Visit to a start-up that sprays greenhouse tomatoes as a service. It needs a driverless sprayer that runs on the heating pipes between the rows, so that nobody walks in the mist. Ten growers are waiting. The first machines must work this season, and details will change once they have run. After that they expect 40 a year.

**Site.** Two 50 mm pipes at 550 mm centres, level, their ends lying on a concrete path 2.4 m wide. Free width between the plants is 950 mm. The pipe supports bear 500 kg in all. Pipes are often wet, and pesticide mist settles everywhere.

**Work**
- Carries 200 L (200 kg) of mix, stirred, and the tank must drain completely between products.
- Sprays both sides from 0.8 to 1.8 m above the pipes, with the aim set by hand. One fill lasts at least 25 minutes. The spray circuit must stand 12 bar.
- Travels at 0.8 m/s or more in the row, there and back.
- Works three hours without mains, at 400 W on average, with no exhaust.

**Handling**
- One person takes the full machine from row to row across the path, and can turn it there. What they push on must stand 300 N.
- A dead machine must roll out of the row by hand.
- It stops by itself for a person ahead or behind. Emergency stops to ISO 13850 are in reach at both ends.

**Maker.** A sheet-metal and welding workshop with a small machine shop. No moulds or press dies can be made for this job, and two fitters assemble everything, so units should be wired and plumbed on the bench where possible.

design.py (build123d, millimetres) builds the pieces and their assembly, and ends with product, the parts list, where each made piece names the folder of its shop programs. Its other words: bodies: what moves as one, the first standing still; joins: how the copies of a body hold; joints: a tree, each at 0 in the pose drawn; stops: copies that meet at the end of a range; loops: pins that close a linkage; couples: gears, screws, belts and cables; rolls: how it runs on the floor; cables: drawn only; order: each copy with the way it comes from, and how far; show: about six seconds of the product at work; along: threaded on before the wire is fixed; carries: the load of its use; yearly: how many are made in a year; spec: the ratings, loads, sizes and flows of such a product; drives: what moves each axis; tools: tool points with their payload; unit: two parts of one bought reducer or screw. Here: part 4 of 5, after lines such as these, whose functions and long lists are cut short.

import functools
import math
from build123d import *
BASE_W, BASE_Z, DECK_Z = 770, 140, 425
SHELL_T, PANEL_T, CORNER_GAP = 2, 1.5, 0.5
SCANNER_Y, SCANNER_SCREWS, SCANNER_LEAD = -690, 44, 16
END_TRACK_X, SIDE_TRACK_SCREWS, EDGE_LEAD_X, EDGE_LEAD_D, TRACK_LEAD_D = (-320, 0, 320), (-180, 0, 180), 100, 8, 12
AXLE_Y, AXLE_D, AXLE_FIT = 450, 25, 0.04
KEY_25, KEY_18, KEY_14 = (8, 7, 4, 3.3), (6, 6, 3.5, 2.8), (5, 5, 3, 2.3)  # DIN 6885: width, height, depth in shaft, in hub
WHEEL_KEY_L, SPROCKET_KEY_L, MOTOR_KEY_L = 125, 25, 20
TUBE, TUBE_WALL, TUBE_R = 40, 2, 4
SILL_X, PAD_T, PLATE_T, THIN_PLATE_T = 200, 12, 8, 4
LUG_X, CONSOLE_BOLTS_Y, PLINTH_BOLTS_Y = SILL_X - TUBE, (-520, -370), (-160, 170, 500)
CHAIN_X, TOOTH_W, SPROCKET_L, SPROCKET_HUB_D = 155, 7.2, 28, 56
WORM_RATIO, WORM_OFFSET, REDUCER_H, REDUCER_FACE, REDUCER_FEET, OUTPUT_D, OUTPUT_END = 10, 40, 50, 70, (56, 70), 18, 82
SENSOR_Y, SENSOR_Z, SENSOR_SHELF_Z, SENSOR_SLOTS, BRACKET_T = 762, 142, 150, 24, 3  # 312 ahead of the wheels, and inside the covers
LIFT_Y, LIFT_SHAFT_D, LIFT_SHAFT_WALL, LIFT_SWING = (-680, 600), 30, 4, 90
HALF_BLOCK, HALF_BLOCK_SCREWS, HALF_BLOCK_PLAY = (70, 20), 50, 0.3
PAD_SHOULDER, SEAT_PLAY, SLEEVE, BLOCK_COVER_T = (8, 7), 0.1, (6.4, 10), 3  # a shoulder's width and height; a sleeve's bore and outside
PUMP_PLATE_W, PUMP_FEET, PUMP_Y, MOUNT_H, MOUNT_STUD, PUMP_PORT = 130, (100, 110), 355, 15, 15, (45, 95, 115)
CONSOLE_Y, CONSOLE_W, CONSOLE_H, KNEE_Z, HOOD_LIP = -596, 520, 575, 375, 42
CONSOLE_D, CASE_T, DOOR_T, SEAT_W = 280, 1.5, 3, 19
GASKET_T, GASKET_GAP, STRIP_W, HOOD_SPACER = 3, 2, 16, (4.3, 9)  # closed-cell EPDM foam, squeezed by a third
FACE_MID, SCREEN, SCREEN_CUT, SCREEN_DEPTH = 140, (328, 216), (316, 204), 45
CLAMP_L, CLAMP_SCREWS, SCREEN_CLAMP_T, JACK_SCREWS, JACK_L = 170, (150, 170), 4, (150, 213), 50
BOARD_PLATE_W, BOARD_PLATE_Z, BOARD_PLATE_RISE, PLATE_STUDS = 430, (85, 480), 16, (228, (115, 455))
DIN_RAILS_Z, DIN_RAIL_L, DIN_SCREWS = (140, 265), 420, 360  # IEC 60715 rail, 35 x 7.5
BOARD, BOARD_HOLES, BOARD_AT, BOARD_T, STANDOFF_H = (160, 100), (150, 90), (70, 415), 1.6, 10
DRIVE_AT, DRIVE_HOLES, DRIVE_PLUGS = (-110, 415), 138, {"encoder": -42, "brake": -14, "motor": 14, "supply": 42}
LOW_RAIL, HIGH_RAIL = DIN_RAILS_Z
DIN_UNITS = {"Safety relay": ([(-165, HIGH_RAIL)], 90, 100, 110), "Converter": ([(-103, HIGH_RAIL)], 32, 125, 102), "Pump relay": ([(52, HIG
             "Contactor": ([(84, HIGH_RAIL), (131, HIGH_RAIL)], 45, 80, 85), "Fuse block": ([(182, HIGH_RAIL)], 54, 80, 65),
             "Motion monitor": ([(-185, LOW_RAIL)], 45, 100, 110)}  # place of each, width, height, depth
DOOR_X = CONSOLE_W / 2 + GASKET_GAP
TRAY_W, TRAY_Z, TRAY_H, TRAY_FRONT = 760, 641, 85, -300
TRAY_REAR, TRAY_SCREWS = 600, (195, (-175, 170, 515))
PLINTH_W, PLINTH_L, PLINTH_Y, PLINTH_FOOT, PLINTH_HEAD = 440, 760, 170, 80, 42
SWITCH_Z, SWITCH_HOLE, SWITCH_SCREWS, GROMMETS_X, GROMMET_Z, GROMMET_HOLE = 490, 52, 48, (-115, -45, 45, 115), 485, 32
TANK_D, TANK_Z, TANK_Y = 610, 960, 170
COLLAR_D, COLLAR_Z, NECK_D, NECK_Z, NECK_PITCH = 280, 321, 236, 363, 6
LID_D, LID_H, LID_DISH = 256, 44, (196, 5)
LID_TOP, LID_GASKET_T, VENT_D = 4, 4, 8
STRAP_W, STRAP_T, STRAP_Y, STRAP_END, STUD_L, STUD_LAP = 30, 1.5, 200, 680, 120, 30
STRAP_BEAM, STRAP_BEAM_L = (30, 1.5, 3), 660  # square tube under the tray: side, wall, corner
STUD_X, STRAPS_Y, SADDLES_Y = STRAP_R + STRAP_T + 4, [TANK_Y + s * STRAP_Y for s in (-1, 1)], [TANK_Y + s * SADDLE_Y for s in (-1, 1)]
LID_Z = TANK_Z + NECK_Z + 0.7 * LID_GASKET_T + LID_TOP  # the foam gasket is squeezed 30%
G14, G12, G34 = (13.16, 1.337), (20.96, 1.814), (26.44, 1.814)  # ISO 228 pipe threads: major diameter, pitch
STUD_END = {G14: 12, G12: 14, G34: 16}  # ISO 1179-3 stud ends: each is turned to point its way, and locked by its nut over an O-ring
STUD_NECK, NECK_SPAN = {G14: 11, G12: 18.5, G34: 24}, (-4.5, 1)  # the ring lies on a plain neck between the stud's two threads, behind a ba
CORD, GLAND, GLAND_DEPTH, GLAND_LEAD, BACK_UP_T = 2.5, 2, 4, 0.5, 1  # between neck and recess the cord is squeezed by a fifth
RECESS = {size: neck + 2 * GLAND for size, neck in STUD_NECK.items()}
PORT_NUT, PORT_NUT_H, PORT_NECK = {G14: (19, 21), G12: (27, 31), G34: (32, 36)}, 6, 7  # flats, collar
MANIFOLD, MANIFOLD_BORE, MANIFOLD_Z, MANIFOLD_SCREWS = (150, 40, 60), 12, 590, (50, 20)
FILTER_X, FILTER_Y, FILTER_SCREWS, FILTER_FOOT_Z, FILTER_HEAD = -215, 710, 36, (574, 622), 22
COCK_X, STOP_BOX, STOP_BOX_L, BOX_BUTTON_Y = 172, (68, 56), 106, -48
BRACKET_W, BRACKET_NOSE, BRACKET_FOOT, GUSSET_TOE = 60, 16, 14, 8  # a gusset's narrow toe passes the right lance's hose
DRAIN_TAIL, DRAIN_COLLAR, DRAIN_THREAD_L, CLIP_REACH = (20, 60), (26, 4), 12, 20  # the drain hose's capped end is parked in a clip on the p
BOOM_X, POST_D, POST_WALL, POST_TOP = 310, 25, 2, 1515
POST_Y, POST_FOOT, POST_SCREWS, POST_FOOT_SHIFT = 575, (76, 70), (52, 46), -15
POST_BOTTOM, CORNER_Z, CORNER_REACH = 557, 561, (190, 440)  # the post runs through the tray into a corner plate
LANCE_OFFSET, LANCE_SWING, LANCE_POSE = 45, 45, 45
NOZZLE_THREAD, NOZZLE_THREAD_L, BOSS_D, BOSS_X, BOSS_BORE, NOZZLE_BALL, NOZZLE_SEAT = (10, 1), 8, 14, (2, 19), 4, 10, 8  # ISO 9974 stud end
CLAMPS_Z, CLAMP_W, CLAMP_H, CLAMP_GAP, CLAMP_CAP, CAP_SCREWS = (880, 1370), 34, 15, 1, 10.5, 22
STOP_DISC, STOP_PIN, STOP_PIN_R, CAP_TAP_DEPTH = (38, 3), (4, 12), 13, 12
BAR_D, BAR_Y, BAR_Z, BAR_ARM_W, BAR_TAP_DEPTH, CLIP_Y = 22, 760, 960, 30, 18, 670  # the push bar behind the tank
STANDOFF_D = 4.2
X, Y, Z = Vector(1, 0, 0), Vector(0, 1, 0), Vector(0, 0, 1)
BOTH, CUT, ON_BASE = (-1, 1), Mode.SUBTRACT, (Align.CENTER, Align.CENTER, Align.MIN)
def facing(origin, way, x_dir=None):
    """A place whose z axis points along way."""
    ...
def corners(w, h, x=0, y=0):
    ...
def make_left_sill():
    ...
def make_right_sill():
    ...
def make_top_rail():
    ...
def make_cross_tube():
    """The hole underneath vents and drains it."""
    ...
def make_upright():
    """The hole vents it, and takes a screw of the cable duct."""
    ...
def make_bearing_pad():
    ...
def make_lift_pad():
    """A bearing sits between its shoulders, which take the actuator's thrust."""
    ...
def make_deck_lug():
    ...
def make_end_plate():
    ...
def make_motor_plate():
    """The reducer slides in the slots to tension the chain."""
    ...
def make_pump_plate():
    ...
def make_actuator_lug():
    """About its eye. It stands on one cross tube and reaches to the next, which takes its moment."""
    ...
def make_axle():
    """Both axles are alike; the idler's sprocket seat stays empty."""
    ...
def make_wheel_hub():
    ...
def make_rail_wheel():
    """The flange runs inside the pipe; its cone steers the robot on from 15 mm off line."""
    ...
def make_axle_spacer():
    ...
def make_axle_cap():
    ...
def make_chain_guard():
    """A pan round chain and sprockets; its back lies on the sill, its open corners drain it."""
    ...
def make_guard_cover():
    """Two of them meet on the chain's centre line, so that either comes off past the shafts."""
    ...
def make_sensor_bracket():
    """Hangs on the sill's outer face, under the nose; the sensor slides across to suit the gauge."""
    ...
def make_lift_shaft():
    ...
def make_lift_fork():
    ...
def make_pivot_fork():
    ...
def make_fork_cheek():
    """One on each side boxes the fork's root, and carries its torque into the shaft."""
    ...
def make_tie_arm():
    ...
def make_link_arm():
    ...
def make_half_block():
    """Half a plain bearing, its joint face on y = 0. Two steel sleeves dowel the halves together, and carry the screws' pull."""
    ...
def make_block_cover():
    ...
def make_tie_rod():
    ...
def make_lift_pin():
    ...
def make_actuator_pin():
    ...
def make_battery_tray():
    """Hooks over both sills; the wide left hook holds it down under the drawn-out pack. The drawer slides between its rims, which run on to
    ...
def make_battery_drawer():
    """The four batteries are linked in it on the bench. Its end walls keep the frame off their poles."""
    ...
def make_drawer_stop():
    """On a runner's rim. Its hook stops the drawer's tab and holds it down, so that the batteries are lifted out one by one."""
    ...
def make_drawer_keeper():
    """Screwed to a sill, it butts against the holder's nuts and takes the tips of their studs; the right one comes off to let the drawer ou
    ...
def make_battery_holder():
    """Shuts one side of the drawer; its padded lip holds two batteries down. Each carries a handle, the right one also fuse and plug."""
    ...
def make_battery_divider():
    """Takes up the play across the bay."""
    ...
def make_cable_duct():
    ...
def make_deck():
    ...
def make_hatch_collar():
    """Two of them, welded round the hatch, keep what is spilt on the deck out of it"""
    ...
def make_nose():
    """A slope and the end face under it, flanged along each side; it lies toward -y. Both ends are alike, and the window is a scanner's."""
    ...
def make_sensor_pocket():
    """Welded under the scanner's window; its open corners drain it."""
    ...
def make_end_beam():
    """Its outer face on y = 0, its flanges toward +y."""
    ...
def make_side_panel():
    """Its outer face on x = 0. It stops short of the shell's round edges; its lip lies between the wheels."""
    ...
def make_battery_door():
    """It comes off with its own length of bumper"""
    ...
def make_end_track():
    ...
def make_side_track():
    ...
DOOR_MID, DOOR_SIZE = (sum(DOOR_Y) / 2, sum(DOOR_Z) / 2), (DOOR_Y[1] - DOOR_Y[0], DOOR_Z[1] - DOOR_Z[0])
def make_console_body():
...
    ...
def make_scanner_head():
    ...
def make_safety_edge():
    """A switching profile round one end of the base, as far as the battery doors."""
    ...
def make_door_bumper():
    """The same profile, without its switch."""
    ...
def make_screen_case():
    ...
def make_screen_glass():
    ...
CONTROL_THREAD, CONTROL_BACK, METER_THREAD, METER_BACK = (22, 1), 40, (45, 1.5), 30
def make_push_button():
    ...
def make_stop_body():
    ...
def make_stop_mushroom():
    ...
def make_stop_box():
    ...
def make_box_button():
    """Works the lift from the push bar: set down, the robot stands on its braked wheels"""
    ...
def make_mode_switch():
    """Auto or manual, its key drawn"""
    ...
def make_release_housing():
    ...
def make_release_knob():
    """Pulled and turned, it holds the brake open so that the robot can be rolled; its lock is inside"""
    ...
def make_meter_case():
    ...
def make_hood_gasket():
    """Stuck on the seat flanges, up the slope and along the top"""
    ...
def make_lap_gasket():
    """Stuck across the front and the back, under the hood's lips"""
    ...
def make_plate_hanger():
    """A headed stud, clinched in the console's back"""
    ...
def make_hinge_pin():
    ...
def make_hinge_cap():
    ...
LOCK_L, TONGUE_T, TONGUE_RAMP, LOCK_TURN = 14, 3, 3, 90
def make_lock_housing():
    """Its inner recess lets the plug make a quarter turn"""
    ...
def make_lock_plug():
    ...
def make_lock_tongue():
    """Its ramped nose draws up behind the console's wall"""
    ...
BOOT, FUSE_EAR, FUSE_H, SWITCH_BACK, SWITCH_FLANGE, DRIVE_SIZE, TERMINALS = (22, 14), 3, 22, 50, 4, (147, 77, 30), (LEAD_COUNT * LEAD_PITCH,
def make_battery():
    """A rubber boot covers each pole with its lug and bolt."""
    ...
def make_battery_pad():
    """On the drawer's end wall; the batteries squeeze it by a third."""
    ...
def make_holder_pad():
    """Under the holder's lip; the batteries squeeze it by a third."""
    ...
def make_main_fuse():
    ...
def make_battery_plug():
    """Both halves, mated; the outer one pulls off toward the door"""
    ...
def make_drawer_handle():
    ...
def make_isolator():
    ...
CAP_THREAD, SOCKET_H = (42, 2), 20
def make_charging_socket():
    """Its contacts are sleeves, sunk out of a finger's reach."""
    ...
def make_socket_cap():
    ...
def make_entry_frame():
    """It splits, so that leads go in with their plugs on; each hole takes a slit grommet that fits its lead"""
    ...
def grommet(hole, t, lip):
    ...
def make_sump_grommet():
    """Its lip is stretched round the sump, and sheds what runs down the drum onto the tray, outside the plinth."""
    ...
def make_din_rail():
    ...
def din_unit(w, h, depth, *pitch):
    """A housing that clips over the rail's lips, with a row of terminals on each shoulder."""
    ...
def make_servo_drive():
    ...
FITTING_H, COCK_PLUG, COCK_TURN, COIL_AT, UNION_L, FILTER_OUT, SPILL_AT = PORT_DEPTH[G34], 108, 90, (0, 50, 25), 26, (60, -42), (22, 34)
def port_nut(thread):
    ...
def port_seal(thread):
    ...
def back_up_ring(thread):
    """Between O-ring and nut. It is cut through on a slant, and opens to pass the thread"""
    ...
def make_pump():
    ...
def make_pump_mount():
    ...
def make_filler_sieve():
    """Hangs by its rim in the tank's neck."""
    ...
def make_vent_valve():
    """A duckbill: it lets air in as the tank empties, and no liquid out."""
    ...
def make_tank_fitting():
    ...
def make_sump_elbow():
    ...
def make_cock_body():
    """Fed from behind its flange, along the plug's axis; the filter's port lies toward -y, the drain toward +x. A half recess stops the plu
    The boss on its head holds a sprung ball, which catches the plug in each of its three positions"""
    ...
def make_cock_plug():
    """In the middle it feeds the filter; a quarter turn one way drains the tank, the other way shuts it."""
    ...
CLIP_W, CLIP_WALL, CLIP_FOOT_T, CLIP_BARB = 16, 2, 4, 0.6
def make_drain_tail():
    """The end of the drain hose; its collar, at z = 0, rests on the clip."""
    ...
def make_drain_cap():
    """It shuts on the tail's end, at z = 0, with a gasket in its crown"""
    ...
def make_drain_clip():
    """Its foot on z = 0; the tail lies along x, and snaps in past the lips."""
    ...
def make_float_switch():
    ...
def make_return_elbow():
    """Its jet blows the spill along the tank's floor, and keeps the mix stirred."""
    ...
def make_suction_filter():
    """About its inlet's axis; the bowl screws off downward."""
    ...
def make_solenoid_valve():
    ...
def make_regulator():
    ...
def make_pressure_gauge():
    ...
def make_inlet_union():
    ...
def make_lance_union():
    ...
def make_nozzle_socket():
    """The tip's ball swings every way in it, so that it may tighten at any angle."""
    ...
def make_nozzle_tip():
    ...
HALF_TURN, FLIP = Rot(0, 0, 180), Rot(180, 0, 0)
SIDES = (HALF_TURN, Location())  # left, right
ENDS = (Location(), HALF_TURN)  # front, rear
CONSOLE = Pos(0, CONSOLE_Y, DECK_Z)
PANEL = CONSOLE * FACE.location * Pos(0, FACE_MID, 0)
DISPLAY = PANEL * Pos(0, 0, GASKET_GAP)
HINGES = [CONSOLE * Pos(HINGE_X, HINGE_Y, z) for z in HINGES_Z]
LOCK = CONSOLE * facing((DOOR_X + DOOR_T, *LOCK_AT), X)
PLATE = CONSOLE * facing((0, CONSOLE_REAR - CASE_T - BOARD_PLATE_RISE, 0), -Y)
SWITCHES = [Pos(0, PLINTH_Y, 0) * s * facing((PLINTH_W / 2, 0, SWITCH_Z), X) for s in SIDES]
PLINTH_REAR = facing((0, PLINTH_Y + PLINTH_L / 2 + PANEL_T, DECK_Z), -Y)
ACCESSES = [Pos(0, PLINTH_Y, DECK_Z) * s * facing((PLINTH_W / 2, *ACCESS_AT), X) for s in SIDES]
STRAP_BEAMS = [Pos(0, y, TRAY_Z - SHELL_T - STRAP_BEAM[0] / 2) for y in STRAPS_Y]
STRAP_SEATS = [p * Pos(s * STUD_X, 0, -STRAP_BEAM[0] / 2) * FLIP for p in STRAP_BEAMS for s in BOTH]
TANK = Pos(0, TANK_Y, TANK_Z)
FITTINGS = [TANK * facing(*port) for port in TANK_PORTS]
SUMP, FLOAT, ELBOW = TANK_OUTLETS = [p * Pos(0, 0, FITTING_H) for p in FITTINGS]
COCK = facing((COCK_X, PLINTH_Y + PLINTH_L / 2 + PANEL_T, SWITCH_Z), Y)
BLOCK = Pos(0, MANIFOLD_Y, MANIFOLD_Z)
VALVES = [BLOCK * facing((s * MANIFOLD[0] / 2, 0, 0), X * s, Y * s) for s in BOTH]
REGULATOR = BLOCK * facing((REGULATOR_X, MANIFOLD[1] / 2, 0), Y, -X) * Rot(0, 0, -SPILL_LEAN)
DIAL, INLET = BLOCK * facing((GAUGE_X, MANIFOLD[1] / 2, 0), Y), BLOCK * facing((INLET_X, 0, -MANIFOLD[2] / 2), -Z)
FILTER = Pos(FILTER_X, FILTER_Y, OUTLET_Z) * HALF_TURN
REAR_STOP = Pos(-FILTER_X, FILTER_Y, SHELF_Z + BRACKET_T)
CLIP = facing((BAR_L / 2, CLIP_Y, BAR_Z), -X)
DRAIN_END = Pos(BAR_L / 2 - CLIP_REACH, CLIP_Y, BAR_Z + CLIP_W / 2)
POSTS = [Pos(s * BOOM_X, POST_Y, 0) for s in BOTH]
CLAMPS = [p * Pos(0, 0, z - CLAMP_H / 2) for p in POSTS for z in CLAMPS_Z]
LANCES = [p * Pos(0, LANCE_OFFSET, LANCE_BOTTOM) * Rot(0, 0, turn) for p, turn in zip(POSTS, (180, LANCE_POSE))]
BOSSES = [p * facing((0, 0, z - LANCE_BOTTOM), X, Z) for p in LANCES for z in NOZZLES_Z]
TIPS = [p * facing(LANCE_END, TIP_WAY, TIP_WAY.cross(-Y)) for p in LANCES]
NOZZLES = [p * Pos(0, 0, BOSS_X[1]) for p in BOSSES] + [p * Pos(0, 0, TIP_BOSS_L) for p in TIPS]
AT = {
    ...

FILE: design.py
    "Screen clamp": [DISPLAY * e * Pos(0, CLAMP_SCREWS[1] / 2, -SCREEN_DEPTH) for e in ENDS],
    "Screen screw": [DISPLAY * Pos(u, v, -SCREEN_DEPTH - SCREEN_CLAMP_T) * FLIP for u, v in corners(*CLAMP_SCREWS)],
    "Jack screw": [PANEL * Pos(u, v, -CASE_T - JACK_L) * FLIP for u, v in corners(*JACK_SCREWS)],
    "Service door": [CONSOLE * facing((DOOR_X, *DOOR_MID), X)],
    "Door gasket": [CONSOLE * facing((CONSOLE_W / 2, *DOOR_MID), X)],
    "Hinge pin": HINGES,
    "Hinge cap": HINGES,
    "Lock housing": [LOCK],
    "Lock plug": [LOCK],
    "Lock tongue": [LOCK],
    "Lock screw": [LOCK * Pos(0, 0, -LOCK_L - 0.1 - TONGUE_T) * FLIP],
    "Electrical plate": [PLATE],
    "Plate hanger": [PLATE * Pos(s * PLATE_STUDS[0], PLATE_STUDS[1][0], -BOARD_PLATE_RISE - CASE_T) for s in BOTH],
    "Plate stud": [PLATE * Pos(s * PLATE_STUDS[0], PLATE_STUDS[1][1], -BOARD_PLATE_RISE - CASE_T) for s in BOTH],
    "Plate nut": [PLATE * Pos(s * PLATE_STUDS[0], PLATE_STUDS[1][1], CASE_T - BOARD_PLATE_RISE) for s in BOTH],
    "Plate clinch nut": [PLATE * Pos(u, v, -CASE_T) * FLIP for some in plate_screws() for u, v in some],
    "Plate screw": [PLATE * Pos(u, v, h) for some, h in zip(plate_screws(), (1, 3)) for u, v in some],
    "Mounting rail": [PLATE * Pos(0, z, 0) for z in DIN_RAILS_Z],
    "Terminal strip": [PLATE * Pos(0, LOW_RAIL, 0)],
    **{name: [PLATE * Pos(*at, 0) for at in size[0]] for name, size in DIN_UNITS.items()},
    "Servo drive": [PLATE * Pos(*DRIVE_AT, 0)],
    "Board stand-off": [PLATE * Pos(u, v, -CASE_T) for u, v in corners(*BOARD_HOLES, *BOARD_AT)],
    "Controller board": [PLATE * Pos(*BOARD_AT, STANDOFF_H - CASE_T)],
    "Board screw": [PLATE * Pos(u, v, STANDOFF_H - CASE_T + BOARD_T) for u, v in corners(*BOARD_HOLES, *BOARD_AT)],
    # plinth, tray and tank
    "Plinth side": [Pos(0, PLINTH_Y, DECK_Z) * s * Pos(PLINTH_W / 2, 0, 0) for s in SIDES],
    "Plinth front": [facing((0, PLINTH_Y - PLINTH_L / 2, DECK_Z), -Y)],
    "Plinth rear": [PLINTH_REAR],
    "Grommet": [PLINTH_REAR * Pos(x, GROMMET_Z - DECK_Z, 0) for x in GROMMETS_X],
    "Plinth washer": [Pos(s * LUG_X, y, DECK_Z + PANEL_T) for s in BOTH for y in PLINTH_BOLTS_Y],
    "Plinth bolt": [Pos(s * LUG_X, y, DECK_Z + PANEL_T + THICK_WASHER[8][2]) for s in BOTH for y in PLINTH_BOLTS_Y],
    "Plinth clinch nut": [Pos(x, y, TRAY_Z - SHELL_T - PANEL_T) * FLIP for x, y in tray_screws()[0]],
    "Access clinch nut": [p * Pos(u, v, -PANEL_T) * FLIP for p in ACCESSES for u, v in access_screws()],
    "Plinth cover": ACCESSES,
    "Access screw": [p * Pos(u, v, PANEL_T) for p in ACCESSES for u, v in access_screws()],
    "Isolator": SWITCHES[:1],
    "Charging socket": SWITCHES[1:],
    "Socket cap": [SWITCHES[1] * Pos(0, 0, SOCKET_H)],
    "Switch screw": [p * Pos(u, v, SWITCH_FLANGE) for p in (*SWITCHES, COCK) for u, v in corners(SWITCH_SCREWS, SWITCH_SCREWS)],
    "Tank tray": [Pos(0, TRAY_Y, TRAY_Z)],
    "Tray screw": [Pos(x, y, TRAY_Z) for x, y in tray_screws()[0]],
    "Tray clinch nut": [Pos(x, y, TRAY_Z - SHELL_T) * FLIP for x, y in tray_screws()[1]] + [facing((x, TRAY_REAR - SHELL_T, z), -Y) for x, z in tray_screws()[2]],
    "Corner plate": [Pos(0, 0, CORNER_Z + SHELL_T) * Rot(0, 180, 0), Pos(0, 0, CORNER_Z)],
    "Strap beam": STRAP_BEAMS,
    "Beam plug": [p * facing((s * STRAP_BEAM_L / 2, 0, 0), X * s) for p in STRAP_BEAMS for s in BOTH],
    "Sump grommet": [Pos(0, TANK_Y, TRAY_Z)],
    "Tank saddle": [Pos(0, y, TRAY_Z) for y in SADDLES_Y],
    "Saddle band": [Pos(0, y, TANK_Z) for y in SADDLES_Y],
    "Saddle liner": [Pos(0, y, TANK_Z) for y in SADDLES_Y],
    "Tank": [TANK],
    "Filler sieve": [TANK * Pos(0, 0, COLLAR_Z)],
    "Tank lid": [Pos(0, TANK_Y, LID_Z)],
    "Lid gasket": [Pos(0, TANK_Y, TANK_Z + NECK_Z)],
    "Vent valve": [Pos(0, TANK_Y, LID_Z - LID_DISH[1])],
    "Tank strap": [Pos(0, y, TANK_Z) for y in STRAPS_Y],
    "Strap stud": [Pos(s * STUD_X, y, STRAP_END + STUD_LAP) for y in STRAPS_Y for s in BOTH],
    "Strap washer": STRAP_SEATS,
    "Strap nut": [p * Pos(0, 0, WIDE_WASHER[8][2]) for p in STRAP_SEATS],
    # liquid circuit
    "Tank fitting": FITTINGS,
    "Tank seal": TANK_OUTLETS,
    "Tank back-up": TANK_OUTLETS,
    "Tank port nut": TANK_OUTLETS,
    "Sump elbow": [SUMP],
    "Cock body": [COCK],
    "Cock plug": [COCK * Pos(0, 0, COCK_PLUG)],
    "Drain clip": [CLIP * Rot(0, 0, 90)],
    "Clip screw": [CLIP * Pos(0, 0, CLIP_FOOT_T)],
    "Drain tail": [DRAIN_END],
    "Drain cap": [DRAIN_END * Pos(0, 0, DRAIN_COLLAR[1] + DRAIN_THREAD_L)],
    "Float switch": [FLOAT],
    "Return elbow": [ELBOW],
    "Filter bracket": [Pos(-s * FILTER_X, TRAY_REAR, 0) for s in BOTH],
    "Bracket gusset": [Pos(s * (BRACKET_W - BRACKET_T) / 2 - FILTER_X, TRAY_REAR, 0) for s in BOTH],
    "Suction filter": [FILTER],
    "Filter screw": [facing((x, TRAY_REAR + BRACKET_T, z), Y) for x, z in tray_screws()[2][2:]] + [FILTER * Pos(s * FILTER_SCREWS / 2, 0, FILTER_HEAD + BRACKET_T) for s in BOTH],
    "Stop box": [REAR_STOP],
    "Box mushroom": [REAR_STOP * Pos(0, 0, STOP_BOX[1])],
    "Box button": [REAR_STOP * Pos(0, BOX_BUTTON_Y, STOP_BOX[1])],
    "Box screw": [REAR_STOP * Pos(s * FILTER_SCREWS / 2, 0, -BRACKET_T) * FLIP for s in BOTH],
    "Manifold": [BLOCK],
    "Manifold washer": [BLOCK * facing((s * MANIFOLD_SCREWS[0], MANIFOLD[1] / 2, MANIFOLD_SCREWS[1]), Y) for s in BOTH],
    "Manifold screw": [BLOCK * facing((s * MANIFOLD_SCREWS[0], MANIFOLD[1] / 2 + WIDE_WASHER[6][2], MANIFOLD_SCREWS[1]), Y) for s in BOTH],
    "Solenoid valve": VALVES,
    "Valve seal": VALVES,
    "Valve back-up": VALVES,
    "Valve port nut": VALVES,
    "Regulator": [REGULATOR],
    "Pressure gauge": [DIAL],
    "Inlet union": [INLET],
    "Small seal": [INLET, REGULATOR, DIAL],
    "Small back-up": [INLET, REGULATOR, DIAL],
    "Small port nut": [INLET, REGULATOR, DIAL],
    # booms
    "Post foot": [p * Pos(0, 0, TRAY_Z) for p in POSTS],
    "Boom post": [p * Pos(0, 0, POST_BOTTOM) for p in POSTS],
    "Post plug": [p * Pos(0, 0, POST_BOTTOM + POST_L) for p in POSTS],
    "Bar arm": [Pos(s * (BAR_L + PLATE_T) / 2, POST_Y, BAR_Z) for s in BOTH],
    "Push bar": [Pos(0, BAR_Y, BAR_Z)],
    "Bar screw": [facing((s * (BAR_L / 2 + PLATE_T), BAR_Y, BAR_Z), X * s) for s in BOTH],
    "Post washer": [Pos(x, y, TRAY_Z + PLATE_T) for x, y in tray_screws()[1]],
    "Post screw": [Pos(x, y, TRAY_Z + PLATE_T + WASHER[6][2]) for x, y in tray_screws()[1]],
    "Clamp block": CLAMPS,
    "Clamp cap": [p * Pos(0, LANCE_OFFSET, 0) for p in CLAMPS],

    "Clamp screw": [p * facing((s * CAP_SCREWS / 2, LANCE_OFFSET + CLAMP_CAP, CLAMP_H / 2), Y) for p in CLAMPS for s in BOTH],
    "Stop pin": [p * Pos(0, LANCE_OFFSET - STOP_PIN_R, CLAMP_H + STOP_DISC[1] - STOP_PIN[1]) for p in CLAMPS[::2]],
    "Lance": LANCES,
    "Lance stop": [p * Pos(0, LANCE_OFFSET, CLAMP_H) * Rot(0, 0, turn) for p, turn in zip(CLAMPS[::2], (0, LANCE_POSE))],
    "Lance union": LANCES,
    "Nozzle boss": BOSSES,
    "Tip boss": TIPS,
    "Nozzle socket": NOZZLES,
    "Nozzle tip": [p * Pos(0, 0, NOZZLE_SEAT) for p in NOZZLES],
}


def placed(name, piece):
    return [place * piece for place in AT[name]]


if __name__ == "__main__":
    assembly = Compound(children=[
        *placed("Left sill", make_left_sill()),  # Left sill
        *placed("Right sill", make_right_sill()),  # Right sill
        *placed("Cross tube", make_cross_tube()),  # Cross tube
        *placed("Upright", make_upright()),  # Upright
        *placed("Top rail", make_top_rail()),  # Top rail
        *placed("Bearing pad", make_bearing_pad()),  # Bearing pad
        *placed("Lift pad", make_lift_pad()),  # Lift pad
        *placed("Deck lug", make_deck_lug()),  # Deck lug
        *placed("End plate", make_end_plate()),  # End plate
        *placed("Motor plate", make_motor_plate()),  # Motor plate
        *placed("Pump plate", make_pump_plate()),  # Pump plate
        *placed("Actuator lug", make_actuator_lug()),  # Actuator lug
        *placed("Square plug", square_plug(TUBE, TUBE_WALL, TUBE_R)),  # Square plug
        *placed("Axle", make_axle()),  # Axle
        *placed("Pillow block", make_pillow_block()),  # Pillow block
        *placed("Bearing ring", make_bearing_ring()),  # Bearing ring
        *placed("Bearing set screw", set_screw(6, 6)),  # Bearing set screw
        *placed("Bearing washer", ring(*WASHER[12])),  # Bearing washer
        *placed("Bearing bolt", hex_bolt(12, 35)),  # Bearing bolt
        *placed("Axle spacer", make_axle_spacer()),  # Axle spacer
        *placed("Wheel key", key(KEY_25, WHEEL_KEY_L)),  # Wheel key
        *placed("Wheel hub", make_wheel_hub()),  # Wheel hub
        *placed("Rail wheel", make_rail_wheel()),  # Rail wheel
        *placed("Hub screw", cap_screw(6, 25)),  # Hub screw
        *placed("Floor wheel", make_floor_wheel()),  # Floor wheel
        *placed("Axle cap", make_axle_cap()),  # Axle cap
        *placed("Axle washer", ring(*WEDGE_WASHER)),  # Axle washer
        *placed("Axle bolt", hex_bolt(8, 20)),  # Axle bolt
        *placed("Axle sprocket", sprocket(AXLE_D, KEY_25)),  # Axle sprocket
        *placed("Drive sprocket", sprocket(OUTPUT_D, KEY_18)),  # Drive sprocket
        *placed("Axle key", key(KEY_25, SPROCKET_KEY_L)),  # Axle key
        *placed("Output key", key(KEY_18, SPROCKET_KEY_L)),  # Output key
        *placed("Sprocket set screw", set_screw(6, 12)),  # Sprocket set screw
        *placed("Chain", make_chain()),  # Chain
        *placed("Chain guard", make_chain_guard()),  # Chain guard
        *placed("Guard cover", make_guard_cover()),  # Guard cover
        *placed("Cover screw", pan_screw(4.2, 9.5)),  # Cover screw
        *placed("Guard screw", pan_screw(4.2, 9.5)),  # Guard screw
        *placed("Reducer case", make_reducer_case()),  # Reducer case
        *placed("Reducer worm", make_reducer_worm()),  # Reducer worm
        *placed("Reducer output", make_reducer_output()),  # Reducer output
        *placed("Reducer washer", ring(*WASHER[8])),  # Reducer washer
        *placed("Reducer screw", cap_screw(8, 20)),  # Reducer screw
        *placed("Motor case", make_motor_case()),  # Motor case
        *placed("Motor rotor", make_motor_rotor()),  # Motor rotor
        *placed("Brake yoke", make_brake_yoke()),  # Brake yoke
        *placed("Motor key", key(KEY_14, MOTOR_KEY_L)),  # Motor key
        *placed("Motor screw", cap_screw(5, 16)),  # Motor screw
        *placed("Release housing", make_release_housing()),  # Release housing
        *placed("Release knob", make_release_knob()),  # Release knob
        *placed("Sensor bracket", make_sensor_bracket()),  # Sensor bracket
        *placed("Bracket screw", pan_screw(4.8, 13)),  # Bracket screw
        *placed("Rail sensor", pin(18, SENSOR_L)),  # Rail sensor
        *placed("Sensor nut", thin_nut(18, 24, 4)),  # Sensor nut
        *placed("Lift shaft", make_lift_shaft()),  # Lift shaft
        *placed("Shaft plug", round_plug(LIFT_SHAFT_D, LIFT_SHAFT_WALL)),  # Shaft plug
        *placed("Lift fork", make_lift_fork()),  # Lift fork
        *placed("Pivot fork", make_pivot_fork()),  # Pivot fork
        *placed("Fork cheek", make_fork_cheek()),  # Fork cheek
        *placed("Tie arm", make_tie_arm()),  # Tie arm
        *placed("Link arm", make_link_arm()),  # Link arm
        *placed("Lift wheel", make_lift_wheel()),  # Lift wheel
        *placed("Pivot wheel", make_pivot_wheel()),  # Pivot wheel
        *placed("Lift wheel bolt", hex_bolt(10, 60)),  # Lift wheel bolt
        *placed("Lift wheel nut", lock_nut(10)),  # Lift wheel nut
        *placed("Half block", make_half_block()),  # Half block
        *placed("Block sleeve", ring(*SLEEVE, 2 * HALF_BLOCK[1])),  # Block sleeve
        *placed("Block cover", make_block_cover()),  # Block cover
        *placed("Block screw", cap_screw(6, 50)),  # Block screw
        *placed("Tie rod", make_tie_rod()),  # Tie rod
        *placed("Actuator case", make_actuator_case()),  # Actuator case
        *placed("Actuator rod", make_actuator_rod()),  # Actuator rod
        *placed("Actuator pin", make_actuator_pin()),  # Actuator pin
        *placed("Lift pin", make_lift_pin()),  # Lift pin
        *placed("Pin clip", e_clip()),  # Pin clip
        *placed("Battery tray", make_battery_tray()),  # Battery tray
        *placed("Runner stud", pin(6, 12)),  # Runner stud
        *placed("Drawer stop", make_drawer_stop()),  # Drawer stop
        *placed("Runner nut", lock_nut(6)),  # Runner nut
        *placed("Drawer keeper", make_drawer_keeper()),  # Drawer keeper
        *placed("Keeper screw", pan_screw(4.8, 13)),  # Keeper screw
        *placed("Battery drawer", make_battery_drawer()),  # Battery drawer
        *placed("Drawer stud", pin(6, 16)),  # Drawer stud
        *placed("Battery", make_battery()),  # Battery
        *placed("Battery pad", make_battery_pad()),  # Battery pad
        *placed("Battery divider", make_battery_divider()),  # Battery divider
        *placed("Battery holder", make_battery_holder()),  # Battery holder
        *placed("Holder pad", make_holder_pad()),  # Holder pad
        *placed("Holder nut", lock_nut(6)),  # Holder nut
        *placed("Holder stud", pin(6, 12)),  # Holder stud
        *placed("Drawer handle", make_drawer_handle()),  # Drawer handle
        *placed("Main fuse", make_main_fuse()),  # Main fuse
        *placed("Battery plug", make_battery_plug()),  # Battery plug
        *placed("Fuse nut", lock_nut(6)),  # Fuse nut
        *placed("Pump", make_pump()),  # Pump
        *placed("Pump mount", make_pump_mount()),  # Pump mount
        *placed("Mount nut", lock_nut(6)),  # Mount nut
        *placed("Pump screw", cap_screw(6, 10)),  # Pump screw
        *placed("Cable duct", make_cable_duct()),  # Cable duct
        *placed("Duct screw", pan_screw(4.2, 9.5)),  # Duct screw
        *placed("End beam", make_end_beam()),  # End beam
        *placed("Beam stud", pin(6, 20)),  # Beam stud
        *placed("Beam nut", lock_nut(6)),  # Beam nut
        *placed("Beam clinch nut", clinch_nut(6)),  # Beam clinch nut
        *placed("Deck", make_deck()),  # Deck
        *placed("Hatch collar", make_hatch_collar()),  # Hatch collar
        *placed("Nose", make_nose()),  # Nose
        *placed("Deck clinch nut", clinch_nut(6)),  # Deck clinch nut
        *placed("Nose clinch nut", clinch_nut(6)),  # Nose clinch nut
        *placed("Sensor pocket", make_sensor_pocket()),  # Sensor pocket
        *placed("Scanner base", make_scanner_base()),  # Scanner base
        *placed("Scanner head", make_scanner_head()),  # Scanner head
        *placed("Scanner screw", button_screw(4, 8)),  # Scanner screw
        *placed("Side panel", make_side_panel()),  # Side panel
        *placed("Side washer", ring(*THICK_WASHER[6])),  # Side washer
        *placed("Side screw", button_screw(6, 12)),  # Side screw
        *placed("Panel clinch nut", clinch_nut(6)),  # Panel clinch nut
        *placed("Battery door", make_battery_door()),  # Battery door
        *placed("Door screw", button_screw(6, 10)),  # Door screw
        *placed("Lead grommet", grommet(EDGE_LEAD_D, SHELL_T, 1.5)),  # Lead grommet
        *placed("End track", make_end_track()),  # End track
        *placed("Side track", make_side_track()),  # Side track
        *placed("Track screw", pan_screw(4.2, 9.5)),  # Track screw
        *placed("Safety edge", make_safety_edge()),  # Safety edge
        *placed("Door bumper", make_door_bumper()),  # Door bumper
        *placed("Console body", make_console_body()),  # Console body
        *placed("Console back", make_console_back()),  # Console back
        *placed("Entry frame", make_entry_frame()),  # Entry frame
        *placed("Entry screw", pan_screw(4.8, 22)),  # Entry screw
        *placed("Console washer", ring(*THICK_WASHER[8])),  # Console washer
        *placed("Console bolt", cap_screw(8, 16)),  # Console bolt
        *placed("Hood clinch nut", clinch_nut(4)),  # Hood clinch nut
        *placed("Hood gasket", make_hood_gasket()),  # Hood gasket
        *placed("Lap gasket", make_lap_gasket()),  # Lap gasket
        *placed("Hood spacer", ring(*HOOD_SPACER, GASKET_GAP)),  # Hood spacer
        *placed("Console hood", make_console_hood()),  # Console hood
        *placed("Hood cheek", make_hood_cheek()),  # Hood cheek
        *placed("Hood screw", button_screw(4, 8)),  # Hood screw
        *placed("Button well", make_button_well()),  # Button well
        *placed("Meter well", make_meter_well()),  # Meter well
        *placed("Well cheek", make_well_cheek()),  # Well cheek
        *placed("Stop plate", make_stop_plate()),  # Stop plate
        *placed("Deck stop plate", make_deck_stop_plate()),  # Deck stop plate
        *placed("Push button", make_push_button()),  # Push button
        *placed("Mode switch", make_mode_switch()),  # Mode switch
        *placed("Stop body", make_stop_body()),  # Stop body
        *placed("Stop mushroom", make_stop_mushroom()),  # Stop mushroom
        *placed("Control nut", thin_nut(CONTROL_THREAD[0], 25, 3)),  # Control nut
        *placed("Meter case", make_meter_case()),  # Meter case
        *placed("Meter dial", pin(38, 1)),  # Meter dial
        *placed("Meter nut", ring(METER_THREAD[0], 54, 6)),  # Meter nut
        *placed("Screen gasket", make_screen_gasket()),  # Screen gasket
        *placed("Screen case", make_screen_case()),  # Screen case
        *placed("Screen glass", make_screen_glass()),  # Screen glass
        *placed("Screen clamp", make_screen_clamp()),  # Screen clamp
        *placed("Screen screw", pan_screw(4, 10)),  # Screen screw
        *placed("Jack screw", hex_bolt(5, JACK_L)),  # Jack screw
        *placed("Service door", make_service_door()),  # Service door
        *placed("Door gasket", make_door_gasket()),  # Door gasket
        *placed("Hinge pin", make_hinge_pin()),  # Hinge pin
        *placed("Hinge cap", make_hinge_cap()),  # Hinge cap
        *placed("Lock housing", make_lock_housing()),  # Lock housing
        *placed("Lock plug", make_lock_plug()),  # Lock plug
        *placed("Lock tongue", make_lock_tongue()),  # Lock tongue
        *placed("Lock screw", button_screw(4, 8)),  # Lock screw
        *placed("Electrical plate", make_electrical_plate()),  # Electrical plate
        *placed("Plate hanger", make_plate_hanger()),  # Plate hanger
        *placed("Plate stud", pin(6, 12)),  # Plate stud
        *placed("Plate nut", lock_nut(6)),  # Plate nut
        *placed("Plate clinch nut", clinch_nut(4)),  # Plate clinch nut
        *placed("Plate screw", pan_screw(4, 8)),  # Plate screw
        *placed("Mounting rail", make_din_rail()),  # Mounting rail
        *placed("Terminal strip", din_unit(*TERMINALS)),  # Terminal strip
        *placed("Safety relay", din_unit(*DIN_UNITS["Safety relay"][1:])),  # Safety relay
        *placed("Motion monitor", din_unit(*DIN_UNITS["Motion monitor"][1:])),  # Motion monitor
        *placed("Converter", din_unit(*DIN_UNITS["Converter"][1:])),  # Converter
        *placed("Pump relay", din_unit(*DIN_UNITS["Pump relay"][1:])),  # Pump relay
        *placed("Contactor", din_unit(*DIN_UNITS["Contactor"][1:])),  # Contactor
        *placed("Fuse block", din_unit(*DIN_UNITS["Fuse block"][1:])),  # Fuse block
        *placed("Servo drive", make_servo_drive()),  # Servo drive
        *placed("Board stand-off", ring(3, STANDOFF_D, STANDOFF_H)),  # Board stand-off
        *placed("Controller board", make_controller_board()),  # Controller board
        *placed("Board screw", pan_screw(3, 6)),  # Board screw
        *placed("Plinth side", make_plinth_side()),  # Plinth side
        *placed("Plinth front", make_plinth_front()),  # Plinth front
        *placed("Plinth rear", make_plinth_rear()),  # Plinth rear
        *placed("Grommet", grommet(GROMMET_HOLE, PANEL_T, 3)),  # Grommet
        *placed("Plinth washer", ring(*THICK_WASHER[8])),  # Plinth washer
        *placed("Plinth bolt", cap_screw(8, 16)),  # Plinth bolt
        *placed("Plinth clinch nut", clinch_nut(6)),  # Plinth clinch nut
        *placed("Access clinch nut", clinch_nut(6)),  # Access clinch nut
        *placed("Plinth cover", make_plinth_cover()),  # Plinth cover
        *placed("Access screw", button_screw(6, 10)),  # Access screw
        *placed("Isolator", make_isolator()),  # Isolator
        *placed("Charging socket", make_charging_socket()),  # Charging socket
        *placed("Socket cap", make_socket_cap()),  # Socket cap
        *placed("Switch screw", pan_screw(4.2, 13)),  # Switch screw
        *placed("Tank tray", make_tank_tray()),  # Tank tray
        *placed("Tray screw", button_screw(6, 10)),  # Tray screw
        *placed("Tray clinch nut", clinch_nut(6)),  # Tray clinch nut
        *placed("Corner plate", make_corner_plate()),  # Corner plate
        *placed("Strap beam", make_strap_beam()),  # Strap beam
        *placed("Beam plug", square_plug(*STRAP_BEAM)),  # Beam plug
        *placed("Sump grommet", make_sump_grommet()),  # Sump grommet
        *placed("Tank saddle", make_tank_saddle()),  # Tank saddle
        *placed("Saddle band", make_saddle_band()),  # Saddle band
        *placed("Saddle liner", make_saddle_liner()),  # Saddle liner
        *placed("Tank", make_tank()),  # Tank
        *placed("Filler sieve", make_filler_sieve()),  # Filler sieve
        *placed("Tank lid", make_tank_lid()),  # Tank lid
        *placed("Lid gasket", make_lid_gasket()),  # Lid gasket
        *placed("Vent valve", make_vent_valve()),  # Vent valve
        *placed("Tank strap", make_tank_strap()),  # Tank strap
        *placed("Strap stud", pin(8, STUD_L, -1)),  # Strap stud
        *placed("Strap washer", ring(*WIDE_WASHER[8])),  # Strap washer
        *placed("Strap nut", lock_nut(8)),  # Strap nut
        *placed("Tank fitting", make_tank_fitting()),  # Tank fitting
        *placed("Tank seal", port_seal(G34)),  # Tank seal
        *placed("Tank back-up", back_up_ring(G34)),  # Tank back-up
        *placed("Tank port nut", port_nut(G34)),  # Tank port nut
        *placed("Sump elbow", make_sump_elbow()),  # Sump elbow
        *placed("Cock body", make_cock_body()),  # Cock body
        *placed("Cock plug", make_cock_plug()),  # Cock plug
        *placed("Drain clip", make_drain_clip()),  # Drain clip
        *placed("Clip screw", button_screw(6, 12)),  # Clip screw
        *placed("Drain tail", make_drain_tail()),  # Drain tail
        *placed("Drain cap", make_drain_cap()),  # Drain cap
        *placed("Float switch", make_float_switch()),  # Float switch
        *placed("Return elbow", make_return_elbow()),  # Return elbow
        *placed("Filter bracket", make_filter_bracket()),  # Filter bracket
        *placed("Bracket gusset", make_bracket_gusset()),  # Bracket gusset
        *placed("Suction filter", make_suction_filter()),  # Suction filter
        *placed("Filter screw", cap_screw(6, 10)),  # Filter screw
        *placed("Stop box", make_stop_box()),  # Stop box
        *placed("Box mushroom", make_stop_mushroom()),  # Box mushroom
        *placed("Box button", make_box_button()),  # Box button
        *placed("Box screw", cap_screw(6, 10)),  # Box screw
        *placed("Manifold", make_manifold()),  # Manifold
        *placed("Manifold washer", ring(*WIDE_WASHER[6])),  # Manifold washer
        *placed("Manifold screw", cap_screw(6, 50)),  # Manifold screw
        *placed("Solenoid valve", make_solenoid_valve()),  # Solenoid valve
        *placed("Valve seal", port_seal(G12)),  # Valve seal
        *placed("Valve back-up", back_up_ring(G12)),  # Valve back-up
        *placed("Valve port nut", port_nut(G12)),  # Valve port nut
        *placed("Regulator", make_regulator()),  # Regulator
        *placed("Pressure gauge", make_pressure_gauge()),  # Pressure gauge
        *placed("Inlet union", make_inlet_union()),  # Inlet union
        *placed("Small seal", port_seal(G14)),  # Small seal
        *placed("Small back-up", back_up_ring(G14)),  # Small back-up
        *placed("Small port nut", port_nut(G14)),  # Small port nut
        *placed("Post foot", make_post_foot()),  # Post foot
        *placed("Boom post", make_boom_post()),  # Boom post
        *placed("Post plug", round_plug(POST_D, POST_WALL)),  # Post plug
        *placed("Bar arm", make_bar_arm()),  # Bar arm
        *placed("Push bar", make_push_bar()),  # Push bar
        *placed("Bar screw", button_screw(8, 20)),  # Bar screw
        *placed("Post washer", ring(*WASHER[6])),  # Post washer
        *placed("Post screw", cap_screw(6, 16)),  # Post screw
        *placed("Clamp block", make_clamp_block()),  # Clamp block
        *placed("Clamp cap", make_clamp_cap()),  # Clamp cap
        *placed("Clamp screw", cap_screw(5, 20)),  # Clamp screw
        *placed("Stop pin", ring(2.4, *STOP_PIN)),  # Stop pin
        *placed("Lance", make_lance()),  # Lance
        *placed("Lance stop", make_lance_stop()),  # Lance stop
        *placed("Lance union", make_lance_union()),  # Lance union
        *placed("Nozzle boss", make_nozzle_boss()),  # Nozzle boss
        *placed("Tip boss", make_tip_boss()),  # Tip boss
        *placed("Nozzle socket", make_nozzle_socket()),  # Nozzle socket
        *placed("Nozzle tip", make_nozzle_tip()),  # Nozzle tip
    ])

# ---------------------------------------------------------------- pieces
ORANGE, ZINC, STAINLESS, BLACK = "#ff4a08 paint", "zinc steel", "stainless steel", "black plastic"
S235, S355, DC01, DX51D, SS304 = "mild steel S235", "structural steel S355", "steel DC01", "galvanised steel DX51D", "stainless steel 304"
ALU, ALU_SHEET = "aluminium 6061-T6", "aluminium 5052-H32"


def made(material, finish, *names, **more):
    return {name: {"folder": name.lower().replace(" ", "_"), "material": material, "finish": finish, **more} for name in names}


def standard(what, *names):
    return {name: {"bought": what} for name in names}


def bought(what, finish, material, grams, *threads):
    return {"bought": what, "finish": finish, "material": material, "grams": grams, **({"threads": list(threads)} if threads else {})}


def thread(male, size, start, way, length):
    return {"male": male, "d": size[0], "pitch": size[1], "from": list(Vector(start)), "to": list(Vector(start) + way * length)}


def pipe_end(size):
    low, high = NECK_SPAN
    return thread(True, size, (0, 0, low), -Z, STUD_END[size] + low), thread(True, size, (0, 0, high), Z, PORT_NECK - high)


M4, M5, M6, M8, O = (4, 0.7), (5, 0.8), (6, 1), (8, 1.25), (0, 0, 0)
BEARING, MOTOR_NAME = "pillow block ball bearing UCP205, sealed", "brushless servo motor 48 V 400 W 1500 rpm 2.5 N m, IP65, with 24 V 4 N m spring brake, hand release and 2500-line encoder"
REDUCER_NAME, SCANNER_NAME = "worm reducer size 40, 1:10, lip seals, single output shaft", "safety laser scanner 24 V 3 W, IP65, with switchable pairs of warning and stop fields, two safe outputs and two field inputs"
SCREEN_NAME, STOP_NAME, METER_NAME = "touchscreen panel 14 inch 24 V 15 W, IP65", "emergency stop button 22 mm, 2 NC contacts, IP65", "battery meter 51.2 V, round, with LiFePO4 scale"
HINGE_NAME, LOCK_NAME, COCK_NAME = "weld-on hinge 10 x 60", "quarter-turn cam lock 22 mm with detent", "three-way plug cock DN15 with a ball detent in each position, flange and hose tails, FKM seals"
NOZZLE_NAME = "friction ball swivel nozzle M10x1, hollow cone 0.6 L/min at 5 bar, ceramic orifice, FKM seal, anti-drip check"
ACTUATOR_NAME = "linear actuator 48 V 200 W, 4500 N, 150 mm stroke, 14 mm/s, self-locking, IP66, with driver, end switches and RS-485"
RELEASE_NAME, BOX_NAME = "turn-to-lock pull knob 22 mm for a Bowden cable, with NC contact, IP65", "control box with an emergency stop button, 2 NC contacts, and a push button, IP65"
DRAIN_NAME = "hose tail 15 mm to G1/2 with cap nut and a sealing screw cap, FKM gasket"
BATTERY_NAME = "LiFePO4 battery 12.8 V 40 Ah, U1 case with terminal boots, built-in 50 A BMS with protection, balancing and thermistor, approved for four in series"
SOCKET_NAME = "charging socket with touch-proof contacts and screw cap, keyed, 60 V 20 A with fuse, IP65 all round, its terminals in a sealed rear shroud"
CONTROL_BARREL, PORT_SIZES = thread(True, CONTROL_THREAD, O, -Z, 18), {"Small": G14, "Valve": G12, "Tank": G34}

PIECES = {
    **made(S235, "dark grey paint", "Left sill", "Right sill", "Cross tube", "Upright", "Top rail", "Bearing pad", "Lift pad", "Deck lug", "End plate", "Motor plate", "Pump plate", "Actuator lug"),
    **made(S235, ZINC, "Axle spacer", "Axle cap", "Sensor bracket", "Lift fork", "Fork cheek", "Tie arm", "Link arm", "Tie rod", "Screen clamp", "Pivot fork", "Block cover"),
    **made(S355, ZINC, "Lift shaft"),
    **made("alloy steel 42CrMo4", ZINC, "Axle"),
    **made("steel C45", ZINC, "Lift pin", "Actuator pin"),
    **made("PA6", "#e8e2d0 plastic", "Rail wheel"),
    **made("acetal (POM)", BLACK, "Half block", "Manifold"),
    **made(DX51D, ZINC, "Chain guard", "Battery tray", "Battery drawer", "Battery holder", "Drawer keeper", "Drawer stop"),
    **made(ALU_SHEET, "aluminium", "Guard cover", "Cable duct", "Electrical plate"),
    **made(ALU_SHEET, ORANGE, "Plinth cover"),
    **made(DC01, ORANGE, "Deck", "Hatch collar", "Nose", "Sensor pocket", "End beam", "Side panel", "Battery door", "Console body", "Console back", "Console hood", "Hood cheek", "Button well",
           "Meter well", "Well cheek", "Service door", "Plinth side", "Plinth front", "Plinth rear", "Tank tray", "Corner plate", "Tank saddle", "Saddle band"),
    **made(S235, ORANGE, "Filter bracket", "Bracket gusset", "Strap beam"),
    **made(S355, "#a8141e paint", "Boom post"),
    **made(S235, "#a8141e paint", "Post foot", "Clamp block", "Bar arm"),
    **made("aluminium 6063-T6", "black anodised aluminium", "End track", "Side track"),
    **made(ALU, "aluminium", "Wheel hub", "Clamp cap", "Push bar"),
    **made("rubber EPDM", "black rubber", "Saddle liner"),
    **made("foam", "black foam", "Battery divider", "Door gasket", "Screen gasket", "Lid gasket"),
    **made("acrylic", "#ffd814 plastic", "Stop plate", "Deck stop plate"),
    **made("FR4", "green plastic", "Controller board"),
    **made(SS304, STAINLESS, "Tank strap", "Lance", "Nozzle boss", "Lance stop", "Tip boss"),
    **standard("ISO4017 M12x35", "Bearing bolt"),
    **standard("ISO4017 M10x60", "Lift wheel bolt"),
    **standard("ISO4017 M8x20", "Axle bolt"),
    **standard("ISO4762 M8x20", "Reducer screw"),
    **standard("ISO4762 M8x16", "Console bolt", "Plinth bolt"),
    **standard("ISO4762 M6x50", "Block screw", "Manifold screw"),
    **standard("ISO4762 M5x20", "Clamp screw"),
    **standard("ISO4762 M6x25", "Hub screw"),
    **standard("ISO4762 M6x16", "Post screw"),
    **standard("ISO4762 M6x10", "Pump screw", "Filter screw", "Box screw"),
    **standard("ISO4762 M5x16", "Motor screw"),
    **standard("ISO4017 M5x50", "Jack screw"),
    **standard("ISO7380 M8x20", "Bar screw"),
    **standard("ISO7380 M6x12", "Side screw", "Clip screw"),
    **standard("ISO7380 M6x10", "Door screw", "Tray screw", "Access screw"),
    **standard("ISO7380 M4x8", "Hood screw", "Lock screw", "Scanner screw"),
    **standard("ISO7045 M4x10", "Screen screw"),
    **standard("ISO7045 M4x8", "Plate screw"),
    **standard("ISO7045 M3x6", "Board screw"),
    **standard("ISO4026 M6x6", "Bearing set screw"),
    **standard("ISO4026 M6x12", "Sprocket set screw"),
    **standard("TAPPING 4.2x9.5", "Guard screw", "Cover screw", "Duct screw", "Track screw"),
    **standard("TAPPING 4.2x13", "Switch screw"),
    **standard("TAPPING 4.8x13", "Bracket screw", "Keeper screw"),
    **standard("TAPPING 4.8x22", "Entry screw"),
    **standard("ISO7040 M10", "Lift wheel nut"),
    **standard("ISO7040 M8", "Strap nut"),
    **standard("ISO7040 M6", "Beam nut", "Plate nut", "Holder nut", "Fuse nut", "Mount nut", "Runner nut"),
    **standard("ISO7089 M12", "Bearing washer"),
    **standard("ISO7089 M8", "Reducer washer"),
    **standard("ISO7089 M6", "Post washer"),
    **standard("CLINCH M6", "Beam clinch nut", "Deck clinch nut", "Nose clinch nut", "Panel clinch nut", "Plinth clinch nut", "Access clinch nut", "Tray clinch nut"),
    **standard("CLINCH M4", "Hood clinch nut", "Plate clinch nut"),
    **standard("STUD M6x20", "Beam stud"),
    **standard("STUD M6x16", "Drawer stud"),
    **standard("STUD M6x12", "Plate stud", "Holder stud", "Runner stud"),
    **standard(f"STANDOFF M3x{STANDOFF_H}", "Board stand-off"),
    **standard("DIN6799 9", "Pin clip"),
    "Stop pin": bought("spring pin ISO 8752 4 x 12", STAINLESS, "stainless spring steel 301", 1),
    "Axle washer": bought("wedge-lock washer pair M8", ZINC, "steel C45", 2),
    "Strap washer": bought("wide washer ISO 7093 M8", STAINLESS, SS304, 6),
    **{name: bought("thick washer DIN 7349 M8", ZINC, S235, 9) for name in ("Console washer", "Plinth washer")},
    "Hood spacer": bought("spacer 4.3 x 9 x 2", "white plastic", "PA6", 0.1),
    **{name: bought("self-adhesive EPDM foam strip 16 x 3", "black foam", "foam", 3) for name in ("Hood gasket", "Lap gasket", "Battery pad")},
    "Holder pad": bought("self-adhesive EPDM foam strip 10 x 6", "black foam", "foam", 2),
    "Vent valve": bought("duckbill vent valve for an 8 mm hole", "black rubber", "rubber FKM", 1),
    "Lead grommet": bought("grommet for an 8 mm hole and a 5 mm cable", "black rubber", "rubber EPDM", 0.4),
    "Manifold washer": bought("wide washer ISO 7093 M6", STAINLESS, SS304, 3),
    "Side washer": bought("thick washer DIN 7349 M6", ZINC, S235, 4.5),
    "Plate hanger": bought("self-clinching keyhole stud 6, head 10", STAINLESS, SS304, 2),
    **{f"{name} seal": bought(f"O-ring {STUD_NECK[size] + GLAND - CORD:g} x {CORD}, FKM", "black rubber", "rubber FKM", 0.5) for name, size in PORT_SIZES.items()},

    **{f"{name} back-up": {**bought(f"split back-up ring {STUD_NECK[size]:g} x {RECESS[size]:g} x {BACK_UP_T}", "white plastic", "PTFE", 0.3), "flexible": True} for name, size in PORT_SIZES.items()},
    **{f"{name} port nut": bought(f"collared lock nut {text}", finish, material, grams, thread(False, size, O, Z, PORT_NUT_H)) for name, text, size, finish, material, grams in (
        ("Small", "G1/4", G14, STAINLESS, "stainless steel 316", 9), ("Valve", "G1/2", G12, STAINLESS, "stainless steel 316", 15), ("Tank", "G3/4", G34, BLACK, "PP-GF30", 3))},
    "Strap stud": bought(f"weld stud M8 x {STUD_L}", STAINLESS, SS304, 45, thread(True, M8, (0, 0, -STUD_L), Z, 45)),
    "Wheel key": bought("parallel key DIN 6885 A 8 x 7 x 125", "steel", "steel C45", 54),
    "Axle key": bought("parallel key DIN 6885 A 8 x 7 x 25", "steel", "steel C45", 10),
    "Output key": bought("parallel key DIN 6885 A 6 x 6 x 25", "steel", "steel C45", 7),
    "Motor key": bought("parallel key DIN 6885 A 5 x 5 x 20", "steel", "steel C45", 4),
    "Pillow block": bought(BEARING, "#2f5a46 paint", "cast iron", 680),
    "Bearing ring": bought(BEARING, "steel", "bearing steel 100Cr6", 120, thread(False, M6, (0, -RING_D / 2, RING_SCREW_Z), Y, (RING_D - AXLE_D) / 2)),
    "Floor wheel": bought("drive wheel 220 x 40, polyurethane on aluminium, bore 25 with keyway", "#5a1410 rubber", "aluminium A356", 1900),
    "Lift wheel": bought("wheel 100 x 30, polyurethane on polyamide, ball bearings, bore 10", "#5a1410 rubber", "PA6", 280),
    "Pivot wheel": bought("heavy-duty wheel 100 x 30 for 300 kg, polyurethane on aluminium, ball bearings, bore 10", "#5a1410 rubber", "aluminium A356", 420),
    "Block sleeve": bought("spacer sleeve 6.4 x 10 x 40", ZINC, S235, 15),
    "Axle sprocket": bought("sprocket 08B-1, 18 hardened teeth, bore 25 with keyway", "blackened steel", "steel C45", 520, thread(False, M6, (SPROCKET_HUB_D / 2, 0, SPROCKET_SCREW_Z), -X, 12)),
    "Drive sprocket": bought("sprocket 08B-1, 18 hardened teeth, bore 18 with keyway", "blackened steel", "steel C45", 570, thread(False, M6, (SPROCKET_HUB_D / 2, 0, SPROCKET_SCREW_Z), -X, 16)),
    "Chain": bought("roller chain 08B-1, 48 links", "steel", "steel C45", 420),
    "Reducer case": bought(REDUCER_NAME, "#3a62a8 paint", "aluminium A380", 1500, *(thread(False, M5, (u, -REDUCER_FACE, WORM_OFFSET + v), Y, 12) for u, v in MOTOR_BOLTS),
                           *(thread(False, M8, (u, v, -REDUCER_H), Z, 14) for u, v in corners(*REDUCER_FEET))),
    "Reducer worm": bought(REDUCER_NAME, "steel", "case-hardening steel 16MnCr5", 350),
    "Reducer output": bought(REDUCER_NAME, "steel", "steel C45", 750),
    "Motor case": bought(MOTOR_NAME, "black paint", "aluminium A380", 2700),
    "Motor rotor": bought(MOTOR_NAME, "steel", "steel C45", 800),
    "Brake yoke": bought(MOTOR_NAME, ZINC, S235, 70),
    "Release housing": bought(RELEASE_NAME, "chrome", "zinc", 90, CONTROL_BARREL),
    "Release knob": bought(RELEASE_NAME, BLACK, "PA6-GF30", 30),
    "Rail sensor": bought("ultrasonic sensor M18, 24 V, 30 to 300 mm, IP67", "nickel", "brass C360", 70, thread(True, (18, 1), O, Z, SENSOR_L - 10)),
    "Sensor nut": bought("sensor lock nut M18x1", "nickel", "brass C360", 8, thread(False, (18, 1), O, Z, 4)),
    "Actuator case": bought(ACTUATOR_NAME, "aluminium", "aluminium A380", 3200),
    "Actuator rod": bought(ACTUATOR_NAME, STAINLESS, SS304, 800),
    "Square plug": bought("ribbed tube plug 40 x 40", BLACK, "LDPE", 8),
    "Beam plug": bought("ribbed tube plug 30 x 30", BLACK, "LDPE", 5),
    "Shaft plug": bought("ribbed tube plug 30, for a 4 mm wall", BLACK, "LDPE", 3),
    "Post plug": bought("ribbed tube plug 25", "#a8141e plastic", "LDPE", 3),
    "Battery": bought(BATTERY_NAME, "dark grey plastic", "ABS", 5200),
    "Main fuse": bought("bolt-down fuse 70 V 40 A in covered holder", "red plastic", "PA6-GF30 V0", 70),
    "Battery plug": bought("battery connector pair, 2 poles, 60 V 50 A, touch-proof", "#2a62c8 plastic", "PC", 110),
    "Drawer handle": bought("bridge handle, holes 150 apart", BLACK, "PA6-GF30", 60),
    "Isolator": bought("battery isolator switch, run - off - charge, 2 poles, 60 V 63 A, IP65 all round, its terminals in a sealed rear shroud", "red plastic", "PA6-GF30 V0", 190),
    "Charging socket": bought(SOCKET_NAME, BLACK, "PA6-GF30 V0", 110, thread(True, CAP_THREAD, (0, 0, SOCKET_H), -Z, SOCKET_H - SWITCH_FLANGE)),
    "Socket cap": bought(SOCKET_NAME, BLACK, "PA6-GF30 V0", 12, thread(False, CAP_THREAD, O, -Z, SOCKET_H - SWITCH_FLANGE)),
    "Pump": bought("diaphragm pump 48 V 250 W, 12 L/min at 5 bar, 20 L/min open, 12 bar at most, FKM valves", BLACK, "PP-GF30", 4300),
    "Pump mount": bought("rubber mount 20 x 15, M6 male and female", "black rubber", "rubber NR", 18, thread(True, M6, O, -Z, MOUNT_STUD), thread(False, M6, (0, 0, MOUNT_H), -Z, 8)),
    "Scanner base": bought(SCANNER_NAME, "aluminium", "aluminium A380", 170, *(thread(False, M4, (s * SCANNER_SCREWS / 2, 0, 0), Z, 8) for s in BOTH)),
    "Scanner head": bought(SCANNER_NAME, BLACK, "PC", 60),
    "Safety edge": bought("contact safety edge 28 x 30 with moulded corners, 8.2 kOhm", "black rubber", "rubber EPDM", 850),
    "Door bumper": bought("bumper profile 28 x 30", "black rubber", "rubber EPDM", 220),
    "Entry frame": bought("split cable entry frame 147 x 58 with gasket and ten slit grommets, 3 to 16 mm, IP65", BLACK, "PA6-GF30 V0", 110),
    "Grommet": bought("membrane grommet for a 32 mm hole", "black rubber", "rubber EPDM", 5),
    "Sump grommet": bought("pipe grommet for a 150 mm hole and a 120 mm pipe", "black rubber", "rubber EPDM", 50),
    "Push button": bought("push button 22 mm, 24 V 1 A, IP65", STAINLESS, SS304, 35, CONTROL_BARREL),
    "Stop body": bought(STOP_NAME, "chrome", "zinc", 60, CONTROL_BARREL),
    "Stop mushroom": bought(STOP_NAME, "#d02014 plastic", "PA6", 15),
    "Stop box": bought(BOX_NAME, "#f2c200 plastic", "PC", 190, *(thread(False, M6, (s * FILTER_SCREWS / 2, 0, 0), Z, 10) for s in BOTH)),
    "Box mushroom": bought(BOX_NAME, "#d02014 plastic", "PA6", 15),
    "Box button": bought(BOX_NAME, BLACK, "PA6", 15),
    "Mode switch": bought("key switch 22 mm, auto - manual, 2 contacts, IP65", "chrome", "zinc", 50, CONTROL_BARREL),
    "Control nut": bought("panel nut M22x1", "nickel", "brass C360", 4, thread(False, CONTROL_THREAD, O, Z, 3)),
    "Meter case": bought(METER_NAME, BLACK, "ABS", 60, thread(True, METER_THREAD, O, -Z, METER_BACK)),
    "Meter dial": bought(METER_NAME, "white plastic", "PC", 3),
    "Meter nut": bought("panel nut M45x1.5", BLACK, "PA6", 5, thread(False, METER_THREAD, O, Z, 6)),
    "Screen case": bought(SCREEN_NAME, BLACK, "aluminium A380", 1900, *(thread(False, M4, (u, v, -SCREEN_DEPTH), Z, 7) for u, v in corners(*CLAMP_SCREWS))),
    "Screen glass": bought(SCREEN_NAME, "#5a6488 paint", "glass", 310),
    "Hinge pin": bought(HINGE_NAME, ORANGE, S235, 22),
    "Hinge cap": bought(HINGE_NAME, ORANGE, S235, 16),
    "Lock housing": bought(LOCK_NAME, "chrome", "zinc", 30, thread(True, CONTROL_THREAD, O, -Z, LOCK_L)),
    "Lock plug": bought(LOCK_NAME, "chrome", "zinc", 18, thread(False, M4, (0, 0, -LOCK_L - TONGUE_T), Z, 9)),
    "Lock tongue": bought("cranked tongue for a cam lock", ZINC, DC01, 20),
    "Mounting rail": bought("top-hat rail IEC 60715, 35 x 7.5 x 420", ZINC, DX51D, 140),
    "Terminal strip": bought("rail terminal strip, 20 keyed plugs of 2 to 8 poles, 41 A", "grey plastic", "PA6 V0", 540),
    "Converter": bought("DC converter 48 V to 24 V 120 W, rail mounted", "aluminium", "aluminium 5052-H32", 510),
    "Safety relay": bought("modular safety relay 24 V 4 W for stop buttons and 8.2 kOhm edges, with monitored reset and four contacts", "#f2c200 plastic", "PA6 V0", 400),
    "Motion monitor": bought("safe speed and direction monitor 24 V 3 W, with inputs for an encoder, two scanners and a mode switch, field outputs and two contacts", "#f2c200 plastic", "PA6 V0", 280),
    "Pump relay": bought("relay with socket, coil 24 V, contacts 60 V DC 16 A", "#2a62c8 plastic", "PA6 V0", 80),
    "Contactor": bought("DC contactor, coil 24 V, contacts 60 V 50 A, with mirror contact", "dark grey plastic", "PA6-GF30 V0", 400),
    "Fuse block": bought("rail fuse holder with fuses 30 A, 10 A, 10 A and 4 A, and a minus bar", "white plastic", "PA6 V0", 180),
    "Servo drive": bought("servo drive 24 to 60 V, 11 A rated, 33 A peak, RS-485, CAN, enable input, brake output", "black paint", "aluminium 6063-T6", 350),
    "Tank": bought("blow-moulded horizontal drum 200 L, 610 x 900, with sump and 236 mm neck", "#2c6cf5 plastic", "HDPE", 8200,
                   thread(True, (NECK_D, NECK_PITCH), (0, 0, NECK_Z - NECK_CHAMFER), -Z, NECK_Z - NECK_CHAMFER - COLLAR_Z - NECK_RELIEF)),
    "Tank lid": bought("moulded screw cap for a 236 mm neck, 1 mm of play", "#e0101c plastic", "HDPE", 420,
                       thread(False, (NECK_D, NECK_PITCH), (0, 0, LID_LEAD - LID_H), Z, LID_H - LID_LEAD - LID_TOP - LID_RELIEF)),
    "Filler sieve": bought("filler basket 200 x 140, 18 mesh", "white plastic", "PP", 190),
    "Tank fitting": bought("spin-weld tank fitting G3/4", "#2c6cf5 plastic", "HDPE", 9, thread(False, G34, O, Z, FITTING_H - GLAND_DEPTH)),
    "Sump elbow": bought("hose elbow G3/4 to 15 mm with cap nut", BLACK, "PP-GF30", 35, *pipe_end(G34)),
    "Cock body": bought(COCK_NAME, BLACK, "PP-GF30", 130),
    "Cock plug": bought(COCK_NAME, "red plastic", "PP-GF30", 20),
    "Drain tail": bought(DRAIN_NAME, BLACK, "PP-GF30", 15, thread(True, G12, (0, 0, DRAIN_COLLAR[1]), Z, DRAIN_THREAD_L)),
    "Drain cap": bought(DRAIN_NAME, "red plastic", "PP-GF30", 6, thread(False, G12, O, -Z, DRAIN_THREAD_L - 2)),
    "Drain clip": bought("snap-in pipe clip 20 mm", BLACK, "PA6", 4),
    "Float switch": bought("float switch G3/4, 24 V 0.5 A", "white plastic", "PP", 35, *pipe_end(G34)),
    "Return elbow": bought("agitator jet 3.5 mm on a hose elbow G3/4 to 8 mm", BLACK, "PP-GF30", 25, *pipe_end(G34)),
    "Suction filter": bought("suction filter G3/4, 50 mesh, with hose unions", "dark grey plastic", "PP-GF30", 330, *(thread(False, M6, (s * FILTER_SCREWS / 2, 0, FILTER_HEAD), -Z, 12) for s in BOTH)),
